Grid operators send people round outdoor high-voltage substations to read gauges and find hot joints. They want that round made several times a day, in rain and at night, without anyone inside the fence. We sell inspection equipment to them and to their service firms from a catalogue, and want to add a wheeled inspection robot for outdoor substations. It patrols the concrete roads by itself, stops at preset places marked by RFID tags in the road, films and takes temperatures, and goes back to its dock. Buyers' own technicians look after it with hand tools.

It carries our catalogue's zoom camera (330 g), thermal imager (260 g) and 16-line lidar (109 mm across, 75 mm high). The lidar must also see straight behind the robot.

| Need | Target or limit |
|---|---|
| Volume | 100 a year |
| Cost | 20,000 euros each in parts and making; tooling paid back in two years |
| Size, in any pose | 600 mm wide, 750 long, 1,150 high |
| Mass | 80 kg at most |
| Patrol | 8 h on a charge, at 1 m/s or more |
| Slopes | 15° dry, 10° wet |
| Road | one wheel up or down by 15 mm with all wheels bearing; 50 mm of clearance |
| View | any bearing, turning on without end; from 25° below level to straight up; lens never under 700 mm |
| Pointing | the view returns to a preset within 0.25° |
| Weather | IP54, -10 to 40 °C |
| Dock | 36 V; sprung fingers touch the front at 313 and 345 mm above the road, up to 60 mm off centre |
| People | touching someone on any side stops it; a dead robot can be pushed away |

# The design

**Staying on a sloping, uneven road**

1. *Load cases.* I estimate 69 kg and size the running gear for 72. On 15° gravity pulls with 72 × 9.81 × sin 15° = 183 N. For bumps I take 3 g on whatever stands high.

2. *Two driven wheels in front, two castors behind.* It turns on the spot. Four driven wheels would also do that, but need two more drives and scrub their tyres. Car-like steering needs a turning circle.

3. *A rocker for the castors.* On a stiff frame a 15 mm step lifts one wheel. The castors therefore hang from a bent 4 mm steel rocker on a 12 mm pin. The worst step is under castors that both point inward, 240 mm apart: atan(15/240) = 3.6°. Rubber buffers stop the rocker at 4° each way. Its flanges fall from 30 to 20 mm towards their ends, which at full height would strike the side plates there.

4. *Drives.* Each 254 mm wheel needs 183/2 × 0.127 = 11.6 N m. A 200 W servo motor of 0.64 N m through 30:1 gives 19 N m, or 16 after losses. Motor, brake and encoder are 124 mm long, so two of them in line with their gearboxes don't fit in the 356 mm between the side plates. A right-angle gearbox points each motor rearward under the battery. If the castors carried nothing, the outer 6004 bearing would take 353 N × 40/19 = 743 N, far below its static rating of about 5 kN.

5. *Brakes.* Spring brakes of 0.5 N m hold 15 N m a wheel, or 2 × 15/0.127 = 236 N at the road, against 183 N. I estimate the centre of mass 340 mm high and 134 mm behind the axle. The castors then lift at 72 × 9.81 × cos 15° × 134/340 = 269 N, so motors and brakes never brake together. Gear losses help the brakes, to about 236 × 19/16 = 280 N, so by this sum a full stop down 15° lifts the castors. Axles and bumper must move forward by at least 134 × (280/269 - 1), or about 6 mm, which costs grip uphill; then the stop must be tested. A knob outside each side plate releases the brake for pushing.

**A low, heavy base**

6. *Frame.* Two 8 mm 6061 side plates carry axles, bumper and fenders. Bent 5052 trays and sawn sills join them. A welded tube frame would need machining after welding to line up the axles; here each axle bore is cut in a flat plate.

7. *Energy.* A 36 V, 50 Ah lithium iron phosphate pack holds 1,800 Wh, or 225 W for 8 h. Computer, lidar, cameras, radio, brakes and relays take about 80 W of that. The 17 kg pack lies between the side plates, over the motors.

**Eyes above everything, including the lidar**

8. *Mast.* A 60 × 100 × 3 tube carries the top, so the tower round it is only a cover. About 15 kg at 3 g, 450 mm above its foot, makes 199 N m and 11 MPa in the plain tube; the tongue that holds the top to it, and its 4 mm weld, are still to be worked out. A load-bearing tower would lose its strength at the hatch.

9. *Lidar under the head, in front of the neck.* On top of the head it would turn with the cameras and block the view upward. The neck is two pillars with a gap, so the lidar also sees straight back.

10. *Pan and tilt alike.* A 42 mm stepper drives a 2:1 belt and a 60:1 worm. At 40°/s the motor turns at 800 rpm. The worm's lead angle, atan(1/16) = 3.6°, holds the head without a brake. Direct drives would need brakes and cost more. At 0.7 A the motor gives about 0.2 N m, or 24 N m after 120:1 without losses; I expect the axis to stall near 6.5 N m. A 5 kg pair of pods 35 mm out of balance needs 1.7 N m. The mesh is set to 0.04 mm, which is 0.08° at 30 mm. An absolute encoder sits on each worm wheel, so lost steps show.

11. *Endless pan.* The spindle stands still with a slip ring in its top, and the head turns round it. A bent fork takes the rotor round by two flats.

12. *Two pods on one hollow shaft.* Zoom camera and thermal imager each have a pod, and a crossbar ties the two pods together. Their leads run through the shaft.

**Rain and heat, without costly tools**

13. *Covers.* Injection moulds for tower and fenders would not pay back over 200 robots. These covers are vacuum formed from ABS, 2.5 mm thick with 3° of draft. Over 333 mm and 50 K the tower grows by about 1.5 mm, so its side screws sit in slots with 2.2 mm each way.

14. *Seals.* Under panels and lids, foam is squeezed by a third against hard stops. The louvres have filters and baffles behind them.

**Meeting people and the dock**

15. *Switch edges* front and rear and a stop button trip a safety relay. Within 1.5 m of anything ahead or astern the robot creeps at 0.15 m/s, or 0.1 on slopes. On the level 236 N slows 72 kg at 3.3 m/s², so it then stops in 0.15²/(2 × 3.3) + 0.15 × 0.03 s = 8 mm, and the front edge leads the start button by 12 mm. That leaves 4 mm, or 2 on slopes, for the edge's own travel before it switches; if it needs more, the bumper must come forward.

16. *Dock.* Two nickel-plated copper strips, 157 × 19, sit at the two finger heights. They are dead until a relay closes.

**Making, at 100 a year**

- Plates, trays, shell, lids and hood: laser cut, and bent where needed.
- Rims, head body and pods: investment cast in A356, then machined. Milling them from solid would waste most of each block. Casting asks for even walls and rounded corners.
- Shafts, hubs, housings and sleeves: turned; in housings and sleeves the bearing seat is cut in one chucking with the pilot.
- Worm brackets, head floor, neck plate and crossbar: milled.
- Sensor box, neck cover and lidar cap: printed in ASA.
- Bought: motors, gearboxes, castors, tyres, bearings, worm pairs, slip ring, battery, electronics and sensors.

**Assembly and service**

1. Join tray, side plates, sills and rocker bridge; add relay, contactor, power board and radio.
2. Fit axles and gear motors, belly pan with servo drivers, rocker, mast and bumper.
3. Lower the shell over the mast; add tower rails, fenders and wheels.
4. Slide in the battery from the front; fit computer and tower.
5. Build neck, lidar and head on a bench, lower them on to the mast, and drive four screws through the tower's hatch. The top's leads plug in there too.
6. Close panels and hatches.

The battery's two front screws are reached from above through the mast foot. That is awkward once the tower is on, so changing a pack is slow. For the buyers' technicians the front lug still needs fasteners that can be reached through the front opening.

**Check**

The model that follows has no switch edges on its flanks, and none low enough for toes. These, the axles' place, the braking test on the slope, the strength of the mast's tongue and its weld, the battery's front fasteners, the gap over the lidar and the buyer's answer on speed down slopes hold up its release.

- Size: met. While both castors swing outward they reach 2 × (160 + 40 + 75) = 550 of the 600 mm; mounted 40 mm further out they would reach 630. That leaves 25 mm on each flank by which a switch edge can lead them. With the castors trailing, the hood's rear corners set the width: they sweep about 262 mm round the pan axis, so 525. Length and height are met, with 670 of 750 mm and, at the worst tilt, 1,028 of 1,150.
- Mass: 69 kg estimated; to be weighed.
- Speed: met on the level, where 100 rpm on 254 mm is 1.33 m/s against 1; **missed** down slopes, which it takes at 0.5 m/s so that it can still stop within 0.2 m. Stronger brakes would lift the castors; will 0.5 m/s do for the buyer there?
- 8 h: to be tested.
- Slopes: torque suffices and the brakes hold: standing askew on 15°, one wheel needs up to 13.5 N m, against the motor's 16 and the brake's 15. A full stop down 15° lifts the castors until the axles are moved. Climbing needs friction of about 0.61 at 15° and 0.34 at 10°; to be tested.
- Road: met; 3.6° of the rocker's 4°, and 59 mm, against 50, under the castor forks, the lowest place.
- View: met; endless pan, -30° to +90°, where -25° to +90° is asked, and lens at 827 mm or more, against 700. The lidar sees straight back through the neck, about 7° to each side.
- Pointing: to be tested; backlash takes 0.08° of the 0.25°.
- IP54: to be tested.
- Temperature: to be tested. The pack must not be charged below 0 °C, so it has a 100 W heater that the dock feeds before charging. From -10 to 5 °C, 17 kg at about 1,000 J/(kg K) take 255 kJ, or 43 minutes without losses.
- Dock: met; the strips' straight part reaches 69 mm each way, against 60.
- Tags and night: the tag reader hangs 97 mm above the road; its range and the lamps' are to be tested.
- Stop on touch from any side: **missed**. The flanks have no switch edge; only the lidar watches them, so the robot reverses and turns on the spot at the creep alone. The rear edge sits on a 12 mm bar as wide as the fenders, 500 mm, and leads the trailing castors by 15 mm, where the robot needs 8 to stop, or 10 on slopes; straight on its 372 mm rail it would lead them by 3. But front and rear edge run about 150 mm above the road, so toes reach under them and meet a tyre or castor before a shin meets the edge. Lower edges or toe guards that keep the 50 mm of clearance are still to be worked out. The flanks need edges too, within the 600 mm, that lead tyres and swung castors by more than the robot needs to stop. Gap, rail and edge have 44 mm beside each tyre. To be worked out are a rail that is held past the driven wheels and still lets them come off, a relay with inputs for these edges, and how far a flank moves before a turning robot stops.
- Pushing a dead robot: to be tested; the knobs free the brakes, but the wheels then turn gearboxes and motors backwards.
- Cost: not costed; parts and making against 20,000 euros, and the payback of forming tools and casting dies in two years, are to be worked out. Formed covers, printed nose parts, stock worm pairs and only two driven wheels serve it.
- Another weak spot: the crossbar closes on the head at both ends of the tilt, and could pinch a finger before the drive stalls and is run back. It therefore stands on two legs, and leaves 27 mm at -30° and 25 mm over the rear hatch's screw heads at +90°; 24 mm lower it would leave about 3 and 1.3. The hood ends flush with the pods and the lidar's cap is only 4 mm thick, so at +90° 25 mm stay between them; a hood 18 mm longer over a cap 3 mm thicker would leave 4. The pods' lower rear edges still pass 21 mm over the cap at 75° of tilt, short of the 25 mm that ISO 13854 gives for a finger; the neck must grow by at least 4 mm.

design.py (build123d, millimetres) builds the pieces and their assembly, and ends with product, the parts list, where each made piece names the folder of its shop programs. Its other words: bodies: what moves as one, the first standing still; joins: how the copies of a body hold; joints: a tree, each at 0 in the pose drawn; stops: copies that meet at the end of a range; couples: gears, screws, belts and cables; followers: pushed along until they touch; rolls: how it runs on the floor; cables: drawn only; order: each copy with the way it comes from, and how far; show: about six seconds of the product at work; along: threaded on before the wire is fixed; pushed: stays until it is moved on; yearly: how many are made in a year; spec: the ratings, loads, sizes and flows of such a product; drives: what moves each axis; tools: tool points with their payload; unit: two parts of one bought reducer or screw. Part 1 of 6:

FILE: design.py
"""Wheeled inspection robot for outdoor substations: two driven wheels, two castors on a rocker, a lidar and a pan-tilt head."""

import functools
import math

from build123d import *


# Metric threads
PITCH = {3: 0.5, 4: 0.7, 5: 0.8, 6: 1, 8: 1.25, 16: 1.5, 20: 1}  # M16 and M20 are fine
CLEAR = {3: 3.4, 4: 4.5, 5: 5.5, 6: 6.6, 8: 9}
CORE = {3: 2.5, 4: 3.3, 5: 4.2, 6: 5, 8: 6.8, 16: 14.5, 20: 19}
CLINCH = {4: (5.4, 7.9, 2), 5: (6.4, 8.7, 2), 6: (8.7, 11, 4)}  # self-clinching nuts: shank, body, height
INSERT, RIVET_NUT = (6, 8), (6, 9, 8.5, 4.5)  # M5 heat-set insert: hole, length; M4 rivet nut as set: hole, head, length, thread
PANEL_HOLE, SMALL_PANEL_HOLE = 22.5, 12.3  # IEC 60947-5-1 hole for M22 fittings; hole for M12 fittings
SLIP, PRESS, FLOAT = 0.03, 0.02, 0.15  # play of a spigot in its bore; grip of a pressed ring; end play of an outer ring
GASKET_T, GASKET_GAP = 3, 2  # closed-cell foam as cut, and the gap that it is squeezed into
THIN_GASKET_T, THIN_GASKET_GAP = 1.5, 1  # the same, where the heads of rivet nuts keep the gap
CORD, CORD_GROOVE = 2, (2.8, 1.5)  # O-rings, and their ISO 3601-2 face groove: width, depth
STOP_D, HATCH_STOP_D = 7, 6  # the hard pads and spacers that keep a gasket's gap

# Wheels and axles; lengths along an axle count outward from the side plate
AXLE_Y, AXLE_Z = 20, 127
TYRE_D, TYRE_FROM, TYRE_TO, TREAD_BLOCKS = 2 * AXLE_Z, 14, 70, 44
RIM_D, RIM_FLANGE_D, RIM_FACE, RIM_WALL, SPOKES, SPOKE_W = 176, 188, 67, 5, 5, 19
SPOKE_FROM, SPOKE_TO, RIM_PAD_D, RIM_PAD_T = 31, 64, 60, 11
TYRE_BORE, RIM_BEAD = 171, (183, 5)  # the tyre is stretched over a bead at the inboard end, and bonded
WHEEL_BOLT_CIRCLE, HUB_SPIGOT_D, HUB_FLANGE_D, HUB_FACE, HUB_END = 46, 30, 60, 50, 60
CAP_T = 5
AXLE_D, AXLE_FROM, AXLE_TO, AXLE_COLLAR_D = 20, -66, 59, 26
AXLE_BEARING, AXLE_BEARINGS_AT = (20, 42, 12), (-4, 15)  # 6004
AXLE_SHIM = (30, 42, 1)  # DIN 988, between the gearbox's pilot and the bearing; its thickness is chosen to suit the side plate's
AXLE_SEAL, AXLE_SEAL_AT = (30, 42, 7), 29
AXLE_KEY, AXLE_KEYS_AT = (6, 6, 20, 3.5, 2.8), (-30, 47)  # DIN 6885 A: width, height, length, depth in shaft and in hub
HOUSING_SPIGOT_D, HOUSING_FLANGE_D, HOUSING_FLANGE_T, HOUSING_D, HOUSING_BOLT_CIRCLE = 50, 78, 6, 52, 64
GEARBOX_SIDE, GEARBOX_DEEP, GEARBOX_RATIO = 78, 64, 30
MOTOR_OFFSET, MOTOR_AT, MOTOR_SIDE, MOTOR_BOLT_CIRCLE = -44, 104, 60, 70  # 60 mm servo flange: pilot 50, shaft 14
MOTOR_L, BRAKE_L, ENCODER_L = 74, 30, 20
RELEASE_Y, RELEASE_D, RELEASE_SUNK, RELEASE_REACH = AXLE_Y + MOTOR_AT + MOTOR_L + BRAKE_L / 2, 8, 8, 19  # a wing knob outside the side plate lifts the brake
BRAKE_SWITCH, BRAKE_FLAT = (14, 20, 12), 28  # it stands on the upper of the brake's two flats

# Castors and their rocker
CASTOR_X, CASTOR_Y, CASTOR_D, CASTOR_W, CASTOR_H, CASTOR_TRAIL = 160, 380, 150, 38, 180, 40
CASTOR_PLATE, CASTOR_HOLES = (85, 100, 3), (60, 80)  # standard castor plate, M8
ROCKER_HALF, ROCKER_W, ROCKER_H, ROCKER_T, ROCKER_SWING = 202, 116, 30, 4, 4
ROCKER_TAPER = (100, 20)  # from here out the flanges fall to this height, as their ends rise into the side plates' arches
PIN_D, PIN_Z, BUSH = 12, 199, (14, 9, 20, 1)  # bush: outside, length, flange, its thickness
BUFFER_X, BUFFER_D, BUFFER_H, BUFFER_WASHER = 143, 30, 25, (8.4, 24, 2)

# Frame
PLATE_X, PLATE_T = 178, 8  # the side plates' inner faces
HOUSING_SPIGOT_L = PLATE_T - 1  # shorter than the thinnest rolled plate, which axle housing and gearbox therefore always clamp
THIN, THIN_R, THICK, THICK_R, FOOT_T, FOOT_R = 3, 4, 4, 5, 6, 8  # bent aluminium and its inside radii
PAN_Z, PAN_FROM, PAN_TO, PAN_SCREW_Y = 80, -62, 258, (-35, 100, 230)
PAN_SILL_Z, PAN_SILL_SCREW_X = 101, (-155, -55, 55, 155)
TRAY_Z, TRAY_FROM, TRAY_TO, TRAY_FLANGE = 185, -118, 316, 31
BRIDGE_Z, BRIDGE_FLANGE, BRIDGE_CHEEK = 222, 36, 50
BRIDGE_HALF = ROCKER_W / 2 + BUSH[3] + 0.5 + THICK
FOOT_FROM, FOOT_TO, FOOT_FLANGE = -20, 262, 37
FRAME_BOLTS = {"tray": [(y, 205) for y in (-70, 90, 240)], "bridge": [(CASTOR_Y + y, 247) for y in (-32, 32)], "foot": [(y, 358) for y in (5, 120, 238)]}
FRAME_FRONT, FRAME_REAR, SILL = -120, 464, (20, 15)  # a sill joins the side plates at each end
SILL_Z, ARCH_HALF, ARCH_TOP = TRAY_Z - SILL[1], 60, 224  # the arch through which the rocker swings
BUMPER_Z, BUMPER_HALF, BUMPER_DEEP, BUMPER_FOOT, BUMPER_NECK = 157, 246, 28, 8, 11
BUMPER_Y, BUMPER_RAIL = -112, (20, 16)  # the rail's back bears in a notch of each side plate
REAR_RAIL, REAR_RAIL_Y, REAR_RAIL_HALF, REAR_RAIL_SCREW_X = (25, 20, 3), 470, 186, (-155, -55, 55, 155)  # an angle under the rear sill carries the rear switch edge
REAR_LEAD_X, REAR_LEAD_HOLE_D = 30, 12  # where that edge's lead and plug pass the sill
REAR_BAR, REAR_BAR_HALF = (12, 14), 250  # between rail and edge: it brings the edge out past the trailing castors, and is as wide as the fenders
BESIDE_BATTERY, TRAY_LEAD_Y, TRAY_TRUNK_Y = 160, -88, 302  # where leads pass the tray
SIDE_PLATE = [(FRAME_FRONT, 104), (-70, PAN_Z + THIN), (PAN_TO, PAN_Z + THIN), (PAN_TO, SILL_Z), (CASTOR_Y - ARCH_HALF, SILL_Z), (CASTOR_Y - ARCH_HALF, ARCH_TOP), (CASTOR_Y + ARCH_HALF, ARCH_TOP), (CASTOR_Y + ARCH_HALF, SILL_Z),
              (FRAME_REAR, SILL_Z), (FRAME_REAR, 258), (310, 258), (FOOT_TO, 376), (FOOT_FROM, 376), (FOOT_FROM, 290), (-100, 222), (FRAME_FRONT, 205)]
SEAL_T, SEAL_W, SEAL_LAND, SEAL_TIP, SIDE_SEAL_Z = 10, 15, 5, 5, 182  # foam wedges, squeezed to 7 between frame and shell; the shell comes down over the thin edge
BAFFLE_T, BAFFLE = 1, [(70, 218), (295, 218), (295, 253), (408, 253), (408, 368), (250, 368), (250, 351), (70, 351)]  # behind the louvres
SIDE_WINDOW = [(42, 228), (252, 228), (262, 250), (226, 338), (42, 338)]
READER_X, READER_Y, READER_W, READER_Z, READER_DEEP, READER_T = 80, -131, 70, 98, 57, 2
MAST_Y, MAST, MAST_R = 120, (60, 100, 3), 6
MAST_CAP_T, MAST_CAP, MAST_CAP_SCREWS = 8, [(52, 58), (84, 170), (84, 224)], [(43, 72), (20, 205)]  # one half of it
TONGUE, TONGUE_PLAY, TONGUE_SUNK = (45, 20, 142.5), 0.2, 5.5  # it hangs inside the mast's rear wall; its fillet weld of 4 lies in the cap's slot, under the shelf
TONGUE_SCREWS = [(x, z) for x in (-14, 14) for z in (508, 536)]  # they face the tower's hatch, over the computer
TRUNK_Y, SHELF_HOLE_D = 188, 30  # where the leads of head and status lamps pass the shelf with their plugs
SHELF_Z, SHELF_T, SHELF = 641, 6, (100, -102, 236)
NECK_POSTS, POST_D, POST_SPIGOT_D, POST_SPIGOT_L, POST_PLAY = [(45, 140), (72, 212)], 20, 12, 5, 0.1  # two in each pillar

# Electrics inside the base and the tower: middle in plan, and size
BATTERY_Y, BATTERY, BATTERY_LUG, BATTERY_HANDLE = 155, (300, 230, 165), 18, (130, 42, 12)  # handle: width, reach, bar
GUIDE_T, GUIDE_PLAY, GUIDE_RAMP, GUIDE_STOP = 10, 0.2, (-70, 20), (116, 16)  # the pack's guides: where they lead it in; their stop's inner end and width
GUIDE_SCREWS = [(160, 30), (160, 200), (126, 278)]
BATTERY_SCREW_X, ACCESS_D = 90, 16  # the pack's front lug is screwed down through two holes in the mast foot
KEEPER_D, KEEPER_STEM_D, KEEPER_H = 35, 14, 9  # its rear lug slides under two mushroom heads
DRIVER_AT, DRIVER = [(-50, 160), (50, 160)], (76, 118, 34)
CONVERTER_AT, CONVERTER = (0, 10), (110, 74, 32)
CONTACTOR_AT, CONTACTOR = (85, 354), (56, 42, 56)
RELAY_AT, RELAY = (85, 408), (70, 44, 56)
COMPUTER_AT, COMPUTER = (0, 212), (176, 72, 104)  # behind the tower's hatch
RADIO_AT, RADIO = (-75, 456), (110, 22, 76)  # behind the rear hatch
IMU_AT, IMU = (74, 145), (48, 32, 20)
TAG_READER = (62, 36, 50)  # it hangs from its bracket, and reads through its free underside
FIXING = 0.72  # a unit's two screws lie this share of its longer side apart
UNIT_LUG = (14, 24)  # at each end of computer, inertial unit, contactor and relay, which are screwed from above
BOARD_T, BOARD_R, BOARD_EDGE, STANDOFF_H = 1.6, 3, 4, 10
POWER_BOARD_AT, POWER_BOARD = (-42, CASTOR_Y), (150, 96)
CABLE_HOLE_D, FOOT_CABLE_HOLES, PAN_TRUNK_Z = 32, [(-110, 238), (110, 238)], 148
TRUNK_HOLE_D, LEAD_HOLE_D, LEAD_D = 20, 14, 3  # a lead's plug passes its hole; a slit grommet then closes it
WEEP_D, PAN_DRAINS, SHELL_WEEPS = 8, [(0, -40), (0, 240)], [(175, 197), (262, 197)]
TRUNK_LEADS = {"power": (7, 3.3, 0), "bus": (5, -2.5, 4.6), "converter": (5, -4, -2), "switch": (2.5, 0.5, -6.2)}  # through each trunk grommet: diameter, outward, rearward

# Base shell
SIDE_X, SKIRT_Z, DECK_Z, FRONT_Y, REAR_Y, SHELL_T, SHELL_R = 195, 168, 385, -127, 471, 2, 6
DECK_OPENING = (130, -18, 258)
DECK_SOCKETS, DECK_SOCKET_HOLE = {"Head socket": (-116, 275), "Lidar socket": (116, 275)}, 16.2  # IEC 61076-2-101 M12 sockets, inside the tower's hatch
LOUVRES, LOUVRE_Y, LOUVRE_PITCH, LOUVRE_Z, LOUVRE_L, LOUVRE_W, LOUVRE_ANGLE = 5, 132, 56, 317, 84, 17, -38
FILTER = (310, 68, 3)  # it is rinsed from outside
NOTCH_HALF, LAMP_LEAD_AT = 66, (-52, 322)
WALL_T, HATCH_T, OPENING = 4, 2, (340, 176, 16)
PANEL_Z, PANEL, PANEL_RIM, PANEL_T = 274, (376, 208, 25), 3, 15
PANEL_SCREWS = [(x, y) for y in (-97, 97) for x in (-141, -47, 47, 141)] + [(x, y) for x in (-182, 182) for y in (-58, 0, 58)]
CONTACT, CONTACTS_AT, CONTACT_PROUD, CONTACT_SCREW_X = (157, 19, 12), (71, 39), 0.5, 55
TERMINAL_D = 12  # the window to the terminal on a contact's back
GRIP_X, GRIP_Y, GRIP, DRAINS, DRAIN_Y = 124, 49, (31, 19, 8), (-94, 0, 94), -98
PANEL_SONARS, BUTTON_AT, BEZEL_D, BEZEL_T = [(-150, -40), (150, -40)], (0, -18), 42, 5

# Formed covers
FORMED_WALL, DRAFT = 2.5, 3
SEAM, PAINT_T = 0.2, 0.04  # the gap under a trimmed rim; room for the paint under fittings
FENDER_DEEP, FENDER_BOTTOM, FENDER_CORNER, FENDER_EDGE = 55, 166, 12, 6
FENDER = [(-129, 140), (-103, 225), (-72, 268), (-103, 334), (-64, 367), (125, 250), (352, 250), (398, 288), (468, 288), (472, 140)]
ARCH_R, LIP_R, LIP_H = 134, 144, 61
FRONT_WINDOW = [(-60, 353), (-89, 329), (-64, 284), (2, 288), (8, 311)]
REAR_WINDOW = [(456, 260), (408, 259), (351, 186), (460, 186)]
WINDOW_T, WINDOW_R, WINDOW_BOND = 3, 4, 0.2
HEADLAMP, HEADLAMP_OUT = (48, 40, 3), 26
FENDER_POSTS, COVER_POST_D, POST_FOOT = [(24, 287), (205, 205), (380, 248)], 16, (26, 3)
CUP_D, CUP_STEM_L, CUP_FLOOR, CUP_L, CUP_PLAY = 25, 10, 13, 34, 0.2  # a fender's posts plug into cups, whose stems pass the shell and stand on the side plate
POST_TIP, POST_COLLAR_D, POST_GROOVE = 19, 20, (13, 27, 4.2)  # the groove takes the cup's set screw: diameter, middle, width
CUP_ANGLES = (25, 0, -62)  # each set screw faces the fender's open underside, turned so far fore or aft that a driver clears hub and rocker
CONSOLE_Y, CONSOLE, CONSOLE_R, CONSOLE_POST_X = 436, (380, 74, FENDER_DEEP), 9, 110
STOP_X, SOCKET_X, SOCKET_Z = 40, -157, 22
KEY_X = 152  # the main switch
AERIAL_X, AERIAL_Y, AERIAL_TOP, AERIAL_D = -221, 420, 670, 20
AERIAL_BLOCK, AERIAL_BLOCK_Y, AERIAL_BLOCK_Z, AERIAL_LEAD_Z = (40, 50, 50), 426, 284, 265
AERIAL_SCREWS = [(AERIAL_BLOCK_Y + y, AERIAL_BLOCK_Z - z) for y, z in ((-18, 7), (18, 7), (0, 38))]
AERIAL_BASE_H, AERIAL_COLLAR_D = 36, 29
AERIAL_THREAD, AERIAL_BORE, AERIAL_SINK_D = 16, 11, 17  # the coax's MCX plug passes the bore; a countersink clears its grommet
N_THREAD, N_PITCH, N_NUT = 5 / 8 * IN, IN / 24, (23, 22)  # type N connector, 5/8-24 UNEF; its knurled nut

# Tower; heights count from the deck
TOWER_H, TOWER_R = 186, 6
TOWER_ROWS = [(0, 157.8, -90.8, 300.8), (15, 157, -90, 300), (TOWER_H, 109, -29, 245)]  # height, half width, front, rear
UPSTAND, UPSTAND_H, TOWER_OPENING = (103, -21, 239), 10, (94, -12, 230)  # box and neck hang over this rim like a roof
TOWER_HATCH, TOWER_HATCH_T, TOWER_HATCH_LAP = [(140, 2), (103, 174)], 3, 18  # in the rear face: half widths, and how far up its slope
TOWER_HATCH_SCREWS = [(45, 9), (129, 10), (114, 88), (95, 166), (32, 167)]  # one half of them
SCALLOP_W, SCALLOP_DEEP = 9, 2  # round the screws at the front corners
RIB_FRONT, RIB_HALF, RIB_ROOT_HALF = ((-124, 0), (-76, 164)), 78, 89
RECESS_BACK, RECESS_SILL = ((125, 55), (120, 147)), (156, 17)
RECESS_ENDS = [((156, -16, 17), (120, -13, 147), (120, 8, 17)), ((156, 274, 17), (120, 222, 147), (120, 212, 17))]
NOTCH_FLOOR, NOTCH_BACK, NOTCH_SIDE = ((-89, 119), (-52, 130)), ((-53, 125), (-49, 175)), ((37, -88, 122), (50, -76, 164), (19, -53, 125))
NOTCH_STEP = (2, 9)  # the seam round the dome camera's notch is a formed step, so high and so deep
BADGE_Z, BADGE_HALF, BADGE_DEEP = 24, (26, 37), 1.5
RATING_PLATE, RATING_PLATE_AT = (140, 50, 0.8), (92, 88)
RAIL_X, RAIL_W, RAIL_T, RAIL_BOLT_Y = 146.6, 16, 12, (35, 205)
RAIL_END, RAIL_PAD_L, RAIL_RELIEF = 255, 20, 2  # the tower touches a rail only at its front end and on a pad at each side screw
TOWER_SCREW_Y, TOWER_SCREW_Z = (5, 245), 6
TOWER_HOLE_D, TOWER_SLOT_L, TOWER_WASHER = 5.5, 8.5, (4.3, 9, 0.8)  # the front screws place the tower; it grows and shrinks in slots, under nylon washers

# Sensor box and neck; heights count from the top of the box
BOX_Z, BOX_HALF, BOX_SEAM_Y, BOX_WALL = 650, 109, 105, 3
BOX_BOTTOM = DECK_Z + TOWER_H + 0.8 - BOX_Z  # the box hangs on the shelf, clear of the tower
NOSE, NOSE_HALF, NOSE_CHEEK = [(-112, 0), (-134, -37), (-134, -73), (-105, -111), (-100, -111), (-31, BOX_BOTTOM)], (94, 88), (-121, -52)
SCOOP_HALF, SCOOP = 46, [(-123, -17), (-126, -44), (-134, -52)]
NOSE_LAMP_X, NOSE_LAMP_Z, CHIN_SONAR_X = 84, -50, 48
CHIN_RECESS = (146, 44, 1)
CHIN_DRAINS, CHIN_DRAIN_D = [(-72, -102.5), (72, -102.5)], 3
DOME_Y, DOME_SEAT, DOME_D, DOME_ROOM = -84, -96, 44, 25
LIDAR_Y, LIDAR_D, LIDAR_H, LIDAR_WINDOW = -35, 109, 75, (11, 52)
SEAT_D, SEAT_H, SEAT_FLOOR, SEAT_FLANGE_D, SEAT_BOLT_CIRCLE, LIDAR_BOLT_CIRCLE = 118, 15, 4, 140, 129, 70
LIDAR_CAP_D, LIDAR_CAP_H, LIDAR_LEAD_D = 120, 5, 20
SEAT_RINGS, SEAT_DRAINS, SEAT_DRAIN_W = (88, 100), (45, 90, 135), 6  # bores of the O-rings over and under the seat; notches that drain it
BOX_SCREWS, NECK_SCREWS = [(-88, 82), (88, 82)], [(-90, 122), (90, 122)]
NECK_H, NECK_REAR, NECK_FRONT, NECK_CHAMFER = 75, 245, 120, ((109, 187), (52, 120))
TUNNEL_H, TUNNEL_HALF = 55, (21, 34)
STATUS_LAMP, STATUS_Z, STATUS_RIM, STATUS_T, STATUS_SUNK = (76, 64), 36, 3.5, 2, 1
NECK_PLATE_T, NECK_PLAY, SPINDLE_SEAT, TRUNK_WAY = 16, 0.6, 6, (-58, 14, 11)  # cable way: its end, width, depth
NECK_LID_T = 3  # the plate's rim, which laps over the cover and its gasket

# Head; heights count from its underside
PAN_Y, HEAD_Z, PAN_ANGLE = 177, 737, -48
TILT_Y, TILT_H, TILT_ANGLE, TILT_RANGE = 26, 121, 15, (-30, 90)
HEAD_HALF, HEAD_DEEP, HEAD_WALL, HEAD_R, FLOOR_RIM = 69, 84, 4, 5, 9
HEAD_ROOF = [(-HEAD_DEEP, 119), (-30, 160), (56, 160), (HEAD_DEEP, 128)]
HEAD_BOSSES, BOSS_D, POST_BOSS_D, CAST_R = [(x, y) for x in (-62, 62) for y in (-77, 77)], 12, 10, 2
HEAD_PAD, PEDESTAL_H, SLEEVE_X = 60, 28, 68  # the faces that carry the worm drives and the tilt bearings
HEAD_BEARING, LIP_T, LIP_D = (25, 37, 7), 2, 33  # 6805
TILT_SEAL, PAN_SEAL = (25, 40, 7), (28, 40, 7)
SLEEVE_D, SLEEVE_T, SLEEVE_PILOT_D, SLEEVE_PILOT_L, SLEEVE_BOLT_CIRCLE = 80, 10, 48, 6, 66
SPINDLE_FOOT, SPINDLE_FLANGE_D, SPINDLE_FLANGE_T, SPINDLE_TOP, SPINDLE_BORE, SPINDLE_BOLT_CIRCLE = -18, 60, 7, 64, 16, 44  # an M12 plug, 15 across, passes the bore
SPINDLE_NOSE_D, SPINDLE_NOSE_L = 22, 7  # over the nut's thread; its set screw holds the slip ring
ROTOR_FLATS, ROTOR_FLATS_L, ROTOR_LEAD_D, ROTOR_LEAD_OFF = 8, 5.5, 4, 2  # the slip ring's rotor: across its drive flats, their length; its two leads lie side by side
FORK_T, FORK_R, FORK_W, FORK_CORNER, FORK_PLAY, FORK_LEAD_IN = 2, 2, 20, 3, 0.4, 1  # the fork turns that rotor with the head, and lets it float
FORK_TIP, FORK_ROOT, FORK_LEG_X, FORK_END, FORK_SEAT_H, FORK_ARM_H = -7, 8, 34, 62, 12, 68  # from the pan axis: prongs, root of their slot, leg, foot; undersides of foot and arm
FORK_SCREWS, FORK_SEAT_PLAY, FORK_PAD_W, FORK_PAD_R = [(46, 0), (56, 0)], 0.4, 28, 8.5  # its foot lies in a channel, in a pad on the floor
TIE, TIE_HEAD, TIE_SLOT, TIE_H = (1, 2.5), (3.6, 5, 4.7), (2, 4), 59  # a cable tie through two slots holds the rotor's leads to the fork's leg
SHAFT_HALF, SHAFT_D, SHAFT_BORE, SHAFT_FLAT, SHAFT_LEAD_X = 102, 28, 14, 11, (26, 46)  # each pod's two leads have a hole of their own
HEAD_KEY, HEAD_KEY_AT = (5, 5, 16, 3, 2.3), 10  # DIN 6885 A
HEAD_BOARD_Y, HEAD_BOARD, HEAD_BOARD_H = 56, (108, 44), 14
HEAD_HATCH_H, HEAD_HATCH, HEAD_OPENING = 61, (120, 88, 8), (100, 62, 8)  # in the rear face, over the board's plugs
HEAD_HATCH_SCREWS = [(x, y) for y in (-37.5, 37.5) for x in (-48, 0, 48)]

# Worm drive, the same for pan and tilt: the wheel turns about z, the worm lies along x
MODULE, WHEEL_TEETH, WORM_PITCH_D, PRESSURE_ANGLE, BACKLASH = 1, 60, 16, 20, 0.04  # the backlash as set, 0.08 degrees at the wheel
WORM_LEAD = math.pi * MODULE
WORM_Y, WORM_Z, WORM_L, WORM_NECK_D, WORM_END = -(WHEEL_TEETH * MODULE + WORM_PITCH_D) / 2, 13, 22, 11, 48
WORM_HUB_D, WORM_SCREW_AT = 13, 17
WHEEL_FACE, WHEEL_HUB_D, WHEEL_TOP, WHEEL_SCREW_Z = 8, 36, 20, 4.5
WHEEL_THROAT, WHEEL_RIM_D = 0.8, 63  # the teeth wrap the worm: at both faces they lie so much further out
ENCODER_RING, ENCODER_GAP, READ_HEAD, READ_HEAD_T = (53, 2), 0.7, (-13, -8), 4  # ring: outside, thickness; the head's inner corner
WORM_BEARING, WORM_BEARINGS_AT = (8, 19, 6), (-26, 22)  # 698
BRACKET_HALF, BRACKET_CHEEK, BRACKET_FRONT, BRACKET_BACK, BRACKET_WALL, BRACKET_H = 28, 8, -25, -58, 9, 26
ADJUSTER_D, ADJUSTER_L, ADJUSTER_NOSE, ADJUSTER_KEY, OUTER_RING_BORE = 20, 9, (18, 2.5), 6, 16  # an M20 x 1 plug bears on the far outer ring, and takes out the worm's end play
BRACKET_SCREWS, SENSOR_SCREWS = ([(x, BRACKET_BACK + BRACKET_WALL / 2) for x in pair] for pair in ((-22, 6), (-24, -17)))
BRACKET_HOLE_D, MESH_BLOCK, MESH_BLOCK_Y, MESH_SCREW_X = 4.8, (48, 10, 10), -68, 19  # the bracket slides in its holes; two set screws in a doweled block push it into mesh and bear the separating force
MESH_PINS, MESH_PIN, MESH_PIN_PROUD, MESH_PIN_HOLE = [(-9, MESH_BLOCK_Y), (9, MESH_BLOCK_Y)], (5, 16), 8, 10
MESH_SLOT_PLAY, MESH_SLOT_TRAVEL, MESH_SLOT_DEEP = 0.05, 1, 9  # the first pin places the block; the second lies in a slot that points at the first, and keeps it from turning
PLATE_SCREWS, THRUST_SCREW = [(-54, 5), (-54, 21)], (-28.5, 21.5)
STEPPER_SIDE, STEPPER_L, STEPPER_PITCH, STEPPER_PILOT, MOTOR_PLATE_T = 42.3, 40, 31, 22, 3  # NEMA 17
BELT_PITCH, BELT_W, BELT_CENTRES, BELT_LEAN, BELT_TAKE_UP, PULLEY_TEETH = 2, 6, 39.5, 6, 2, (40, 20)  # GT2 belt of 70 teeth
STEPPER_Y, STEPPER_Z = WORM_Y - BELT_CENTRES * math.sin(math.radians(BELT_LEAN)), WORM_Z + BELT_CENTRES * math.cos(math.radians(BELT_LEAN))

# Pods, about the tilt axis
POD_IN, POD_OUT, POD_FRONT, POD_REAR, POD_BOTTOM, POD_TOP, POD_WALL, LID_T = 80, 184, -110, 100, -28, 75, 4, 3
POD = [(108, POD_FRONT), (POD_OUT, POD_FRONT), (POD_OUT, POD_REAR), (112, POD_REAR), (POD_IN, 36), (POD_IN, -36)]
LID_SCREWS, BAR_SCREWS = [(177, -103), (114, -103), (177, 93), (116, 93)], [(87, -24), (87, 24)]
POD_HUB, POD_SET_SCREW_X, POD_LEAD_D = (106, 24, 21), (90, 98), 16  # the boss on the shaft: reach, half width, top; its bore stops on the shaft's end
LENS_X, LENS_Z, LENS_T, LENS_BOND, LENS_D = 146, 28, 3, 0.1, {"zoom": 50, "thermal": 41}
PANE_T = 2  # the cameras' windows lie flush
CAMERA_PLATE_Z, CAMERA_PLATE_T, CAMERA_POSTS, CAMERA_SCREW_Y = -5, 3, [(109, -50), (126, 14), (170, 14)], (-68, -30)
SIDE_LAMP_Y, SIDE_LAMP_Z, SIDE_LAMP_OUT, SIDE_LAMP_D = -24, {"zoom": 34, "thermal": 20}, 26, 40
WIPER_X, WIPER_Z, WIPER_L, WIPER_PARK, WIPER_SWEEP, WIPER_LIFT = 158, -13, 68, 8, 105, 8
LEAF_T, LEAF_W, LEAF_R, LEAF_ANGLE, LEAF_FREE = 0.3, 6, 3, 6, 3.5  # the wiper's spring; bent so much further than it sits, it presses with 1 N
LEAF_FROM, LEAF_BEND, LEAF_TO, LEAF_SCREWS, BLADE_H = 7.5, 21, 61, [(11, 0), (17.5, 0)], 4.5
BAR_HALF, BAR_BOTTOM, BAR_TOP, BAR_END = 31, 89, 109, 94  # so high that a finger fits between bar and head
HOOD_T, HOOD_CORNER, HOOD_FRONT, HOOD_REAR, HOOD_FLAT, HOOD_SCREWS = 2, 5, -114, POD_REAR, 84, [(x, y) for x in (-55, 55) for y in (-18, 18)]
HOOD_RUN = [(19, 20, 27), (-42, 95, 7)]  # outward from the flat: a bend's angle and inside radius, and the straight after it

UP, DOWN, CUT = (Align.CENTER, Align.CENTER, Align.MIN), (Align.CENTER, Align.CENTER, Align.MAX), Mode.SUBTRACT
SIDES = (-1, 1)
BELOW = (0, 0, -1)


def at(x, y, z=0, way=(0, 0, 1)):
    """A place on a face that looks along way."""
    return Location(Plane((x, y, z), z_dir=way))


def on(points, z=0, way=(0, 0, 1)):
    return [at(x, y, z, way) for x, y in points]


def ring(d, count, start=45):
    return [(d / 2 * math.cos(a), d / 2 * math.sin(a)) for a in (math.radians(start + 360 * k / count) for k in range(count))]


def corners(w, h, centre=(0, 0)):
    return [(centre[0] + i * w / 2, centre[1] + j * h / 2) for i in SIDES for j in SIDES]


def paired(points):
    """The points on the robot's right side, then those on its left."""
    return [(side * x, y) for side in SIDES for x, y in points]


def symmetric(half):
    """A whole outline from its +x half."""
    return half + [(-x, y) for x, y in half[::-1]]


def within(frames, places):
    return [frame * place for frame in (frames if isinstance(frames, list) else [frames]) for place in places]


def lifted(places, by):
    return [place * Pos(0, 0, by) for place in places]


def turned_over(places, depth):
    """The same holes, seen from the far side of a wall."""
    return [place * Location((0, 0, -depth), (180, 0, 0)) for place in places]


def drill(places, d, depth):
    with Locations(*places):
        Cylinder(d / 2, depth, align=DOWN, mode=CUT)


def tap(places, d, depth):
    """Blind threads, with the core hole three pitches deeper."""
    drill(places, d, depth)
    drill(places, CORE[d], depth + 3 * PITCH[d])


def countersink(places, d, depth):
    """Clearance holes for ISO 10642 heads."""
    drill(places, CLEAR[d], depth)
    with Locations(*places):
        Cone(d / 2, 1.12 * d, 0.62 * d, align=DOWN, mode=CUT)


def block(x, y, z, mode=Mode.ADD):
    with Locations((sum(x) / 2, sum(y) / 2, sum(z) / 2)):
        Box(abs(x[1] - x[0]), abs(y[1] - y[0]), abs(z[1] - z[0]), mode=mode)


def outline(points, radius=0, inset=0):
    """A polygon with rounded corners, drawn in by inset."""
    area = sum(a[0] * b[1] - a[1] * b[0] for a, b in zip(points, [*points[1:], points[0]]))
    with BuildSketch() as shape:
        Polygon(*(points if area > 0 else points[::-1]), align=None)
        if 0 < radius <= inset:
            offset(amount=-inset, kind=Kind.INTERSECTION)
        if radius:
            fillet(shape.vertices(), radius)
        if inset and not 0 < radius <= inset:
            offset(amount=-inset, kind=Kind.INTERSECTION)
    return shape.sketch


def rounded(x, y, radius):
    return outline([(x[0], y[0]), (x[1], y[0]), (x[1], y[1]), (x[0], y[1])], radius)


def raise_(sketch, low, high, mode=Mode.ADD):
    extrude(Pos(0, 0, low) * sketch, high - low, dir=(0, 0, 1), mode=mode)


def turn(profile, mode=Mode.ADD):
    """Revolves (diameter, z) corners about Z; a third number chamfers that corner."""
    revolve(Plane.XZ * outline([(d / 2, z) for d, z in chamfered(profile)]), Axis.Z, mode=mode)


def chamfered(profile):
    points = []
    for before, (d, z, *size), after in zip([profile[-1], *profile], profile, [*profile[1:], profile[0]]):
        for other in (before, after) if size else ():
            share = size[0] / math.hypot((other[0] - d) / 2, other[1] - z)
            points.append((d + (other[0] - d) * share, z + (other[1] - z) * share))
        points += [] if size else [(d, z)]
    return points


def tube(inside, outside, low, high, edge=0):
    size = (edge,) if edge else ()
    return [(inside, low, *size), (outside, low, *size), (outside, high, *size), (inside, high, *size)]


def key_seat(d, key, z):
    """Where a key lies on the +x side of a shaft along Z."""
    return Location(Plane((d / 2 - key[3], 0, z), x_dir=(0, 0, 1), z_dir=(1, 0, 0)))


def key_outline(key):
    with BuildSketch() as shape:
        SlotOverall(key[2], key[0])
    return shape.sketch


def hub_keyway(d, key, low, high):
    block((0, d / 2 + key[4]), (-key[0] / 2, key[0] / 2), (low, high), CUT)


def fold(x, y, t, r, flanges, relief=0):
    """A web from z = 0 to t, with outside sizes x and y, and flanges {edge: outside height}; a negative height hangs down."""
    flat = {"-x": x[0], "+x": x[1], "-y": y[0], "+y": y[1]}
    flat = {edge: v - (r + t) * (edge in flanges) * (1 if edge[0] == "+" else -1) for edge, v in flat.items()}
    block((flat["-x"], flat["+x"]), (flat["-y"], flat["+y"]), (0, t))
    for edge, height in flanges.items():
        out, way, other = 1 if edge[0] == "+" else -1, math.copysign(1, height), "y" if edge[1] == "x" else "x"
        start, end = flat["-" + other] + relief, flat["+" + other] - relief
        with BuildSketch() as section:
            Circle(r + t)
            Circle(r, mode=CUT)
            Rectangle(r + t, r + t, align=(Align.MIN, Align.MAX), mode=Mode.INTERSECT)
            with Locations((r, 0)):
                Rectangle(t, abs(height) - r - t, align=(Align.MIN, Align.MIN))
        across, along = (Vector(out, 0, 0), Vector(0, 1, 0)) if edge[1] == "x" else (Vector(0, out, 0), Vector(1, 0, 0))
        origin = across * out * flat[edge] + along * start + Vector(0, 0, r + t if way > 0 else -r)
        extrude(Plane(origin, x_dir=across, z_dir=across.cross(Vector(0, 0, way))) * section.sketch, end - start, dir=along)


def faceted(faces, inside, inset=0, radius=0):
    """The convex body round the point inside; each face is given by three of its points, and is drawn in by inset."""
    with BuildPart() as body:
        with Locations(inside):
            Box(1200, 1200, 1200)
        for a, b, c in faces:
            normal = (Vector(b) - Vector(a)).cross(Vector(c) - Vector(a)).normalized()
            normal *= math.copysign(1, normal.dot(Vector(a) - Vector(inside)))
            split(bisect_by=Plane(Vector(a) - normal * inset, z_dir=normal), keep=Keep.BOTTOM)
        if radius:
            fillet(body.edges(), radius)
    return body.part


def level(z):
    return (0, 0, z), (1, 0, z), (0, 1, z)


def crosswise(a, b):
    """The face through two (y, z) points that runs across the robot."""
    return (0, *a), (0, *b), (1, *a)


def lengthwise(a, b):
    """The face through two (x, z) points that runs along the robot."""
    return (a[0], 0, a[1]), (b[0], 0, b[1]), (a[0], 1, a[1])


def both(*faces):
    return [tuple((side * x, y, z) for x, y, z in face) for face in faces for side in SIDES]


def fixings(centre, size):
    """The two screws under a bought unit."""
    dx, dy = (FIXING * size[0] / 2, 0) if size[0] >= size[1] else (0, FIXING * size[1] / 2)
    return [(centre[0] + side * dx, centre[1] + side * dy) for side in SIDES]


def lug_holes(centre, size):
    return [(centre[0] + side * (size[0] + UNIT_LUG[0]) / 2, centre[1]) for side in SIDES]


def board_holes(size, centre=(0, 0)):
    return corners(size[0] - 2 * BOARD_EDGE, size[1] - 2 * BOARD_EDGE, centre)


LEAN = math.tan(math.radians(DRAFT))
FOOT_TOP = DECK_Z - SHELL_T
FOOT_Z = FOOT_TOP - FOOT_T
SHELF_TOP = SHELF_Z + SHELF_T
NECK_PLATE_Z = BOX_Z + NECK_H - NECK_PLATE_T
LID_Z = POD_TOP + GASKET_GAP
LID_TOP = LID_Z + LID_T


# Frame

PAN_SCREWS = [(side * (PLATE_X + PLATE_T / 2), y) for side in SIDES for y in PAN_SCREW_Y]
PAN_UNIT_SCREWS = [p for centre in DRIVER_AT for p in fixings(centre, DRIVER)] + fixings(CONVERTER_AT, CONVERTER)
BRIDGE_UNIT_SCREWS = lug_holes(CONTACTOR_AT, CONTACTOR) + lug_holes(RELAY_AT, RELAY)
FOOT_UNIT_SCREWS = lug_holes(COMPUTER_AT, COMPUTER) + lug_holes(IMU_AT, IMU)
BATTERY_SCREWS = paired([(BATTERY_SCREW_X, BATTERY_Y - (BATTERY[1] + BATTERY_LUG) / 2)])
KEEPERS = paired([(BATTERY_SCREW_X, BATTERY_Y + (BATTERY[1] + KEEPER_STEM_D) / 2 + BATTERY_LUG + 0.5)])
RAIL_BOLTS = [(side * RAIL_X, y) for side in SIDES for y in RAIL_BOLT_Y]
CAP_SCREWS, POSTS = paired(MAST_CAP_SCREWS), paired(NECK_POSTS)
TRUNK_HOLES = [(side * TRUNK_WAY[0], TRUNK_Y) for side in SIDES]
BUFFERS = [(side * BUFFER_X, CASTOR_Y) for side in SIDES]
SEAT_SCREWS = [(x, y + LIDAR_Y) for x, y in ring(SEAT_BOLT_CIRCLE, 4)]
CASTOR_SCREWS = [p for side in SIDES for p in corners(*CASTOR_HOLES, (side * CASTOR_X, 0))]
BUMPER_UNDER = BUMPER_Z - BUMPER_RAIL[1] / 2
BRACKET_BOLTS = [(READER_X + side * READER_W * 0.32, BUMPER_Y - 8) for side in SIDES]
READER_AT = (0, READER_DEEP - TAG_READER[1] / 2 - 2)
SILLS = [(y, SILL_Z + SILL[1] / 2) for y in (FRAME_FRONT + SILL[0] / 2, FRAME_REAR - SILL[0] / 2)]
PAN_SILL = (PAN_FROM + THIN + SILL[0] / 2, PAN_SILL_Z)
PAN_SILL_SCREWS = [at(x, PAN_FROM, PAN_SILL_Z, (0, -1, 0)) for x in PAN_SILL_SCREW_X]
REAR_RAIL_SCREWS, REAR_LEAD = [(x, SILLS[1][0]) for x in REAR_RAIL_SCREW_X], (REAR_LEAD_X, SILLS[1][0])
MAST_BACK = MAST_Y + MAST[1] / 2
TONGUE_PLACE, TONGUE_BOLTS = Pos(0, MAST_BACK - MAST[2] - TONGUE[1] / 2, SHELF_Z - TONGUE_SUNK), [at(x, MAST_BACK, z, (0, 1, 0)) for x, z in TONGUE_SCREWS]
SEAL_STEP_Y = CASTOR_Y - NOTCH_HALF - 1 - SEAL_W  # from here on the seal runs over the rocker's arch
SEAL_LENGTHS = {"side": SEAL_STEP_Y - FRAME_FRONT, "arch": FRAME_REAR - SEAL_STEP_Y, "end": 2 * (SIDE_X - SHELL_T)}
SEAL_SECTION = [(0, 0), (SEAL_W, 0), (SEAL_W, SEAL_TIP), (SEAL_LAND, SEAL_T), (0, SEAL_T)]
TRAY_LEADS, TRAY_TRUNKS = [(side * BESIDE_BATTERY, TRAY_LEAD_Y) for side in SIDES], [(x, TRAY_TRUNK_Y) for x, _ in DRIVER_AT]


def flange_bolts(name, t, base=0):
    """Where the clinch nuts of a cross member sit on the inside of its flanges."""
    return [at(side * (PLATE_X - t), y, z - base, (-side, 0, 0)) for side in SIDES for y, z in FRAME_BOLTS[name]]


def make_side_plate():
    with BuildPart() as plate:
        raise_(outline(SIDE_PLATE, 6), 0, PLATE_T)
        raise_(outline(SIDE_WINDOW, 12), 0, PLATE_T, CUT)
        raise_(rounded((FRAME_FRONT - 2, BUMPER_Y), (BUMPER_UNDER - 1, BUMPER_UNDER + BUMPER_RAIL[1] + 1), 1), 0, PLATE_T, CUT)
        drill([at(AXLE_Y, AXLE_Z, PLATE_T)], HOUSING_SPIGOT_D, PLATE_T)
        drill([at(RELEASE_Y, AXLE_Z, PLATE_T)], LEAD_HOLE_D, PLATE_T)
        drill(on([(AXLE_Y + x, AXLE_Z + y) for x, y in ring(HOUSING_BOLT_CIRCLE, 4)], PLATE_T), CLEAR[6], PLATE_T)
        drill(on([*(p for bolts in FRAME_BOLTS.values() for p in bolts), *SILLS, PAN_SILL], PLATE_T), CLEAR[5], PLATE_T)
        drill(on(FENDER_POSTS, PLATE_T), 5, PLATE_T)
        tap([at(y, PAN_Z + THIN, PLATE_T / 2, (0, -1, 0)) for y in PAN_SCREW_Y], 4, 11)
        tap([at(BUMPER_Y, BUMPER_Z, PLATE_T / 2, (-1, 0, 0))], 4, 12)
    return plate.part


def make_sill():
    with BuildPart() as sill:
        Box(2 * PLATE_X, *SILL)
        tap([at(side * PLATE_X, 0, 0, (side, 0, 0)) for side in SIDES], 5, 11)
    return sill.part


def make_rear_sill():
    plain, local = make_sill(), Pos(0, -SILLS[1][0])
    with BuildPart() as sill:
        add(plain)
        drill(within(local, on(fixings(RADIO_AT, RADIO), SILL[1] / 2)), CLEAR[4], SILL[1])
        drill(within(local, on([REAR_LEAD], SILL[1] / 2)), REAR_LEAD_HOLE_D, SILL[1])
        tap(within(local, on(REAR_RAIL_SCREWS, -SILL[1] / 2, BELOW)), 4, 9)
    return sill.part


REAR_RAIL_HOLES = {9: fixings(RADIO_AT, RADIO), REAR_LEAD_HOLE_D: [REAR_LEAD]}  # for the heads of the radio's screws, and for the grommet


def make_rear_rail():
    w, h, t = REAR_RAIL
    local = Pos(0, -REAR_RAIL_Y)
    with BuildPart() as rail:
        extrude(Plane.YZ * outline([(0, 0), (-w, 0), (-w, -t), (-t, -t), (-t, -h), (0, -h)]), REAR_RAIL_HALF, both=True)
        for d, points in {CLEAR[4]: REAR_RAIL_SCREWS, **REAR_RAIL_HOLES}.items():
            drill(within(local, on(points)), d, t)
        drill([at(x, 0, REAR_BAR[1] / 2 - h, (0, 1, 0)) for x in REAR_RAIL_SCREW_X], CLEAR[4], t)
    return rail.part


def make_rear_bar():
    t, h = REAR_BAR
    with BuildPart() as bar:
        block((-REAR_BAR_HALF, REAR_BAR_HALF), (0, t), (0, h))
        tap([at(x, 0, h / 2, (0, -1, 0)) for x in REAR_RAIL_SCREW_X], 4, 8)
    return bar.part


def make_pan_sill():
    plain = make_sill()
    with BuildPart() as sill:
        add(plain)
        tap([at(x, -SILL[0] / 2, 0, (0, -1, 0)) for x in PAN_SILL_SCREW_X], 4, 11)
    return sill.part


def seal_strip(length):
    """It lies along x, with its thin edge toward +y and its adhesive back on z = 0."""
    with BuildPart() as seal:
        extrude(Plane.YZ * outline(SEAL_SECTION), length / 2, both=True)
    return seal.part


def make_side_seal():
    return seal_strip(SEAL_LENGTHS["side"])


def make_arch_seal():
    return seal_strip(SEAL_LENGTHS["arch"])


def make_end_seal():
    return seal_strip(SEAL_LENGTHS["end"])


def make_upright_seal():
    """One stands under each end of an arch seal."""
    with BuildPart() as seal:
        block((-SEAL_W / 2, SEAL_W / 2), (0, ARCH_TOP - SIDE_SEAL_Z), (0, SEAL_T))
    return seal.part


def make_vent_baffle():
    """Rain that passes the filter runs down it and the side plate to the weep holes; air goes round its front and top."""
    with BuildPart() as baffle:
        raise_(outline(BAFFLE, 4), 0, BAFFLE_T)
        drill(on(FENDER_POSTS[-1:], BAFFLE_T), COVER_POST_D + 2, BAFFLE_T)
    return baffle.part

def make_belly_pan():
    half, wall = PLATE_X + PLATE_T + THIN, TRAY_Z - PAN_Z - 1
    with BuildPart() as pan:
        fold((-half, half), (PAN_FROM, PAN_TO), THIN, THIN_R, {"-y": wall, "+y": wall}, relief=half - PLATE_X + 0.5)
        drill(on(PAN_SCREWS + PAN_UNIT_SCREWS, THIN) + within(Pos(0, 0, -PAN_Z), PAN_SILL_SCREWS), CLEAR[4], THIN)
        drill(on(PAN_DRAINS, THIN), WEEP_D, THIN)
        drill([at(x, PAN_TO, PAN_TRUNK_Z - PAN_Z, (0, 1, 0)) for x, _ in TRAY_TRUNKS], TRUNK_HOLE_D, THIN)
    return pan.part


def make_battery_tray():
    with BuildPart() as tray:
        fold((-PLATE_X, PLATE_X), (TRAY_FROM, TRAY_TO), THIN, THIN_R, {"-x": TRAY_FLANGE, "+x": TRAY_FLANGE})
        drill(flange_bolts("tray", THIN, TRAY_Z), CLINCH[5][0], THIN)
        drill(on(BATTERY_SCREWS + KEEPERS, THIN), CLINCH[6][0], THIN)
        drill(on(paired(GUIDE_SCREWS), THIN), CLINCH[4][0], THIN)
        drill(on(TRAY_LEADS, THIN), LEAD_HOLE_D, THIN)
        drill(on(TRAY_TRUNKS, THIN), TRUNK_HOLE_D, THIN)
        raise_(rounded((-60, 60), (BATTERY_Y - 85, BATTERY_Y + 85), 15), 0, THIN, CUT)
    return tray.part


def make_battery_guide():
    """Leads the pack in from the front, and stops it over its screw holes."""
    inner, outer, rear = BATTERY[0] / 2 + GUIDE_PLAY, PLATE_X - THIN - THIN_R - 0.5, BATTERY_Y + BATTERY[1] / 2
    (nose, straight), (reach, width) = GUIDE_RAMP, GUIDE_STOP
    with BuildPart() as guide:
        raise_(outline([(outer - 4, nose), (outer, nose), (outer, rear + width), (reach, rear + width), (reach, rear), (inner, rear), (inner, straight)], 1.5), 0, GUIDE_T)
        drill(on(GUIDE_SCREWS, GUIDE_T), CLEAR[4], GUIDE_T)
    return guide.part


KEEPER = [(CLEAR[6], 0), (KEEPER_STEM_D, 0), (KEEPER_STEM_D, THIN + GUIDE_PLAY), (KEEPER_D, THIN + GUIDE_PLAY, 2), (KEEPER_D, KEEPER_H), (CLEAR[6], KEEPER_H)]


def make_battery_keeper():
    with BuildPart() as keeper:
        turn(KEEPER)
    return keeper.part


def make_rocker_bridge():
    with BuildPart() as bridge:
        fold((-PLATE_X, PLATE_X), (-BRIDGE_HALF, BRIDGE_HALF), THICK, THICK_R, {"-x": BRIDGE_FLANGE, "+x": BRIDGE_FLANGE, "-y": -BRIDGE_CHEEK, "+y": -BRIDGE_CHEEK}, relief=1)
        for side in SIDES:  # under their bends the cheeks reach out to the side plates
            block((0.5 - PLATE_X, PLATE_X - 0.5), (side * (BRIDGE_HALF - THICK), side * BRIDGE_HALF), (THICK - BRIDGE_CHEEK, -THICK_R - 1))
        local = Pos(0, -CASTOR_Y)
        drill(within(local, flange_bolts("bridge", THICK, BRIDGE_Z)), CLINCH[5][0], THICK)
        drill(within(local, on(BUFFERS, THICK)), CLEAR[8], THICK)
        drill(within(local, on(BRIDGE_UNIT_SCREWS, THICK)), CLINCH[4][0], THICK)
        drill(within(local, on(board_holes(POWER_BOARD, POWER_BOARD_AT), THICK)), 3, THICK)
        drill([at(0, BRIDGE_HALF, PIN_Z - BRIDGE_Z, (0, 1, 0))], PIN_D, 2 * BRIDGE_HALF)
    return bridge.part


def make_mast_foot():
    with BuildPart() as foot:
        fold((-PLATE_X, PLATE_X), (FOOT_FROM, FOOT_TO), FOOT_T, FOOT_R, {"-x": -FOOT_FLANGE, "+x": -FOOT_FLANGE})
        drill(flange_bolts("foot", FOOT_T, FOOT_Z), CLINCH[5][0], FOOT_T)
        drill(on(FOOT_UNIT_SCREWS, FOOT_T), 4, FOOT_T)
        drill(on(RAIL_BOLTS, FOOT_T), CLINCH[5][0], FOOT_T)
        drill(on(FOOT_CABLE_HOLES, FOOT_T), CABLE_HOLE_D, FOOT_T)
        drill(on(BATTERY_SCREWS, FOOT_T), ACCESS_D, FOOT_T)
        drill([at(0, MAST_Y, FOOT_T)], 12, FOOT_T)  # vents and drains the mast
    return foot.part


MAST_L = SHELF_Z - MAST_CAP_T - FOOT_TOP


def make_mast_tube():
    w, h, wall = MAST
    with BuildPart() as mast:
        with BuildSketch():
            RectangleRounded(w, h, MAST_R)
            RectangleRounded(w - 2 * wall, h - 2 * wall, MAST_R - wall, mode=CUT)
        extrude(amount=MAST_L)
        drill(within(Pos(0, -MAST_Y, -FOOT_TOP), TONGUE_BOLTS), CLEAR[6], wall)
    return mast.part


def make_mast_tongue():
    with BuildPart() as tongue:
        Box(*TONGUE, align=DOWN)
        drill(within(TONGUE_PLACE.inverse(), lifted(TONGUE_BOLTS, -MAST[2])), 6, TONGUE[1])
    return tongue.part


def make_mast_cap():
    """It rests on the mast's rim, and comes off with shelf, neck and head."""
    with BuildPart() as cap:
        with BuildSketch():
            add(outline(symmetric(MAST_CAP), 8))
            with Locations((0, MAST_Y - TONGUE[1] / 2)):
                RectangleRounded(MAST[0] - 20, MAST[1] - 30 - TONGUE[1], 10, mode=CUT)
            with Locations((0, TONGUE_PLACE.position.Y)):
                Rectangle(TONGUE[0] + TONGUE_PLAY, TONGUE[1] + TONGUE_PLAY, mode=CUT)
        extrude(amount=MAST_CAP_T)
        drill(on(TRUNK_HOLES, MAST_CAP_T), CABLE_HOLE_D, MAST_CAP_T)
        drill(on(POSTS, MAST_CAP_T), CLEAR[6], MAST_CAP_T)
        drill(on(CAP_SCREWS, MAST_CAP_T), 6, MAST_CAP_T)
    return cap.part


def make_shelf():
    half, front, rear = SHELF
    with BuildPart() as shelf:
        raise_(outline([(-half, rear), (-half, front + 45), (45 - half, front), (half - 45, front), (half, front + 45), (half, rear)], 8), 0, SHELF_T)
        drill(on([(0, LIDAR_Y)], SHELF_T), CABLE_HOLE_D, SHELF_T)
        drill(on(TRUNK_HOLES, SHELF_T), SHELF_HOLE_D, SHELF_T)
        drill(on(POSTS, SHELF_T), POST_SPIGOT_D, SHELF_T)
        countersink(on(CAP_SCREWS, SHELF_T), 6, SHELF_T)
        drill(on(SEAT_SCREWS + BOX_SCREWS + NECK_SCREWS, SHELF_T), 4, SHELF_T)
    return shelf.part


POST_L = NECK_PLATE_Z - SHELF_TOP
POST_END = [(0, -POST_SPIGOT_L), (POST_SPIGOT_D - POST_PLAY, -POST_SPIGOT_L, 1), (POST_SPIGOT_D - POST_PLAY, 0), (POST_D, 0, 0.5)]
NECK_POST = POST_END + [(d, POST_L - z, *edge) for d, z, *edge in POST_END[::-1]]


def make_neck_post():
    with BuildPart() as post:
        turn(NECK_POST)
        tap([at(0, 0, -POST_SPIGOT_L, BELOW), at(0, 0, POST_L + POST_SPIGOT_L)], 6, 18)
    return post.part


def make_bumper_rail():
    t, h = BUMPER_RAIL
    with BuildPart() as rail:
        block((-BUMPER_HALF, BUMPER_HALF), (-t, 0), (-h / 2, h / 2))
        countersink([at(side * (PLATE_X + PLATE_T / 2), -t, 0, (0, -1, 0)) for side in SIDES], 4, t)
        tap(within(Pos(0, -BUMPER_Y), on(BRACKET_BOLTS, -h / 2, BELOW)), 4, 10)
    return rail.part


def make_reader_bracket():
    """The reader hangs under its web, and its apron keeps stones off."""
    with BuildPart() as bracket:
        fold((-READER_W / 2, READER_W / 2), (0, READER_DEEP), READER_T, READER_T, {"-y": READER_Z - BUMPER_UNDER})
        drill(within(Pos(-READER_X, -READER_Y), on(BRACKET_BOLTS, READER_T)), CLEAR[4], READER_T)
        drill(on(fixings(READER_AT, TAG_READER), READER_T), CLEAR[4], READER_T)
    return bracket.part


# Rocker


def make_rocker():
    with BuildPart() as rocker:
        fold((-ROCKER_HALF, ROCKER_HALF), (-ROCKER_W / 2, ROCKER_W / 2), ROCKER_T, ROCKER_T, {"-y": ROCKER_H, "+y": ROCKER_H})
        drill(on(CASTOR_SCREWS, ROCKER_T), CLEAR[8], ROCKER_T)
        drill([at(0, ROCKER_W / 2, PIN_Z - CASTOR_H, (0, 1, 0))], BUSH[0], ROCKER_W)
        start, low = ROCKER_TAPER
        for side in SIDES:
            past = side * (ROCKER_HALF + 1)
            extrude(Plane.XZ * outline([(side * start, ROCKER_H), (past, low), (past, 2 * ROCKER_H), (side * start, 2 * ROCKER_H)]), ROCKER_W, both=True, mode=CUT)
    return rocker.part


PIN_GROOVE = (11.5, BRIDGE_HALF + 0.7, BRIDGE_HALF + 1.8)  # DIN 471, 12 x 1
ROCKER_PIN = [(0, -BRIDGE_HALF - 4), (18, -BRIDGE_HALF - 4, 0.8), (18, -BRIDGE_HALF), (PIN_D - 0.04, -BRIDGE_HALF), (PIN_D - 0.04, BRIDGE_HALF + 5, 1), (0, BRIDGE_HALF + 5)]


def make_rocker_pin():
    with BuildPart() as pin:
        turn(ROCKER_PIN)
        turn(tube(PIN_GROOVE[0], PIN_D + 1, *PIN_GROOVE[1:]), CUT)
    return pin.part


# Driven wheels

BEARINGS_END = AXLE_BEARINGS_AT[1] + AXLE_BEARING[2]
HOUSING_END = AXLE_SEAL_AT + AXLE_SEAL[2]
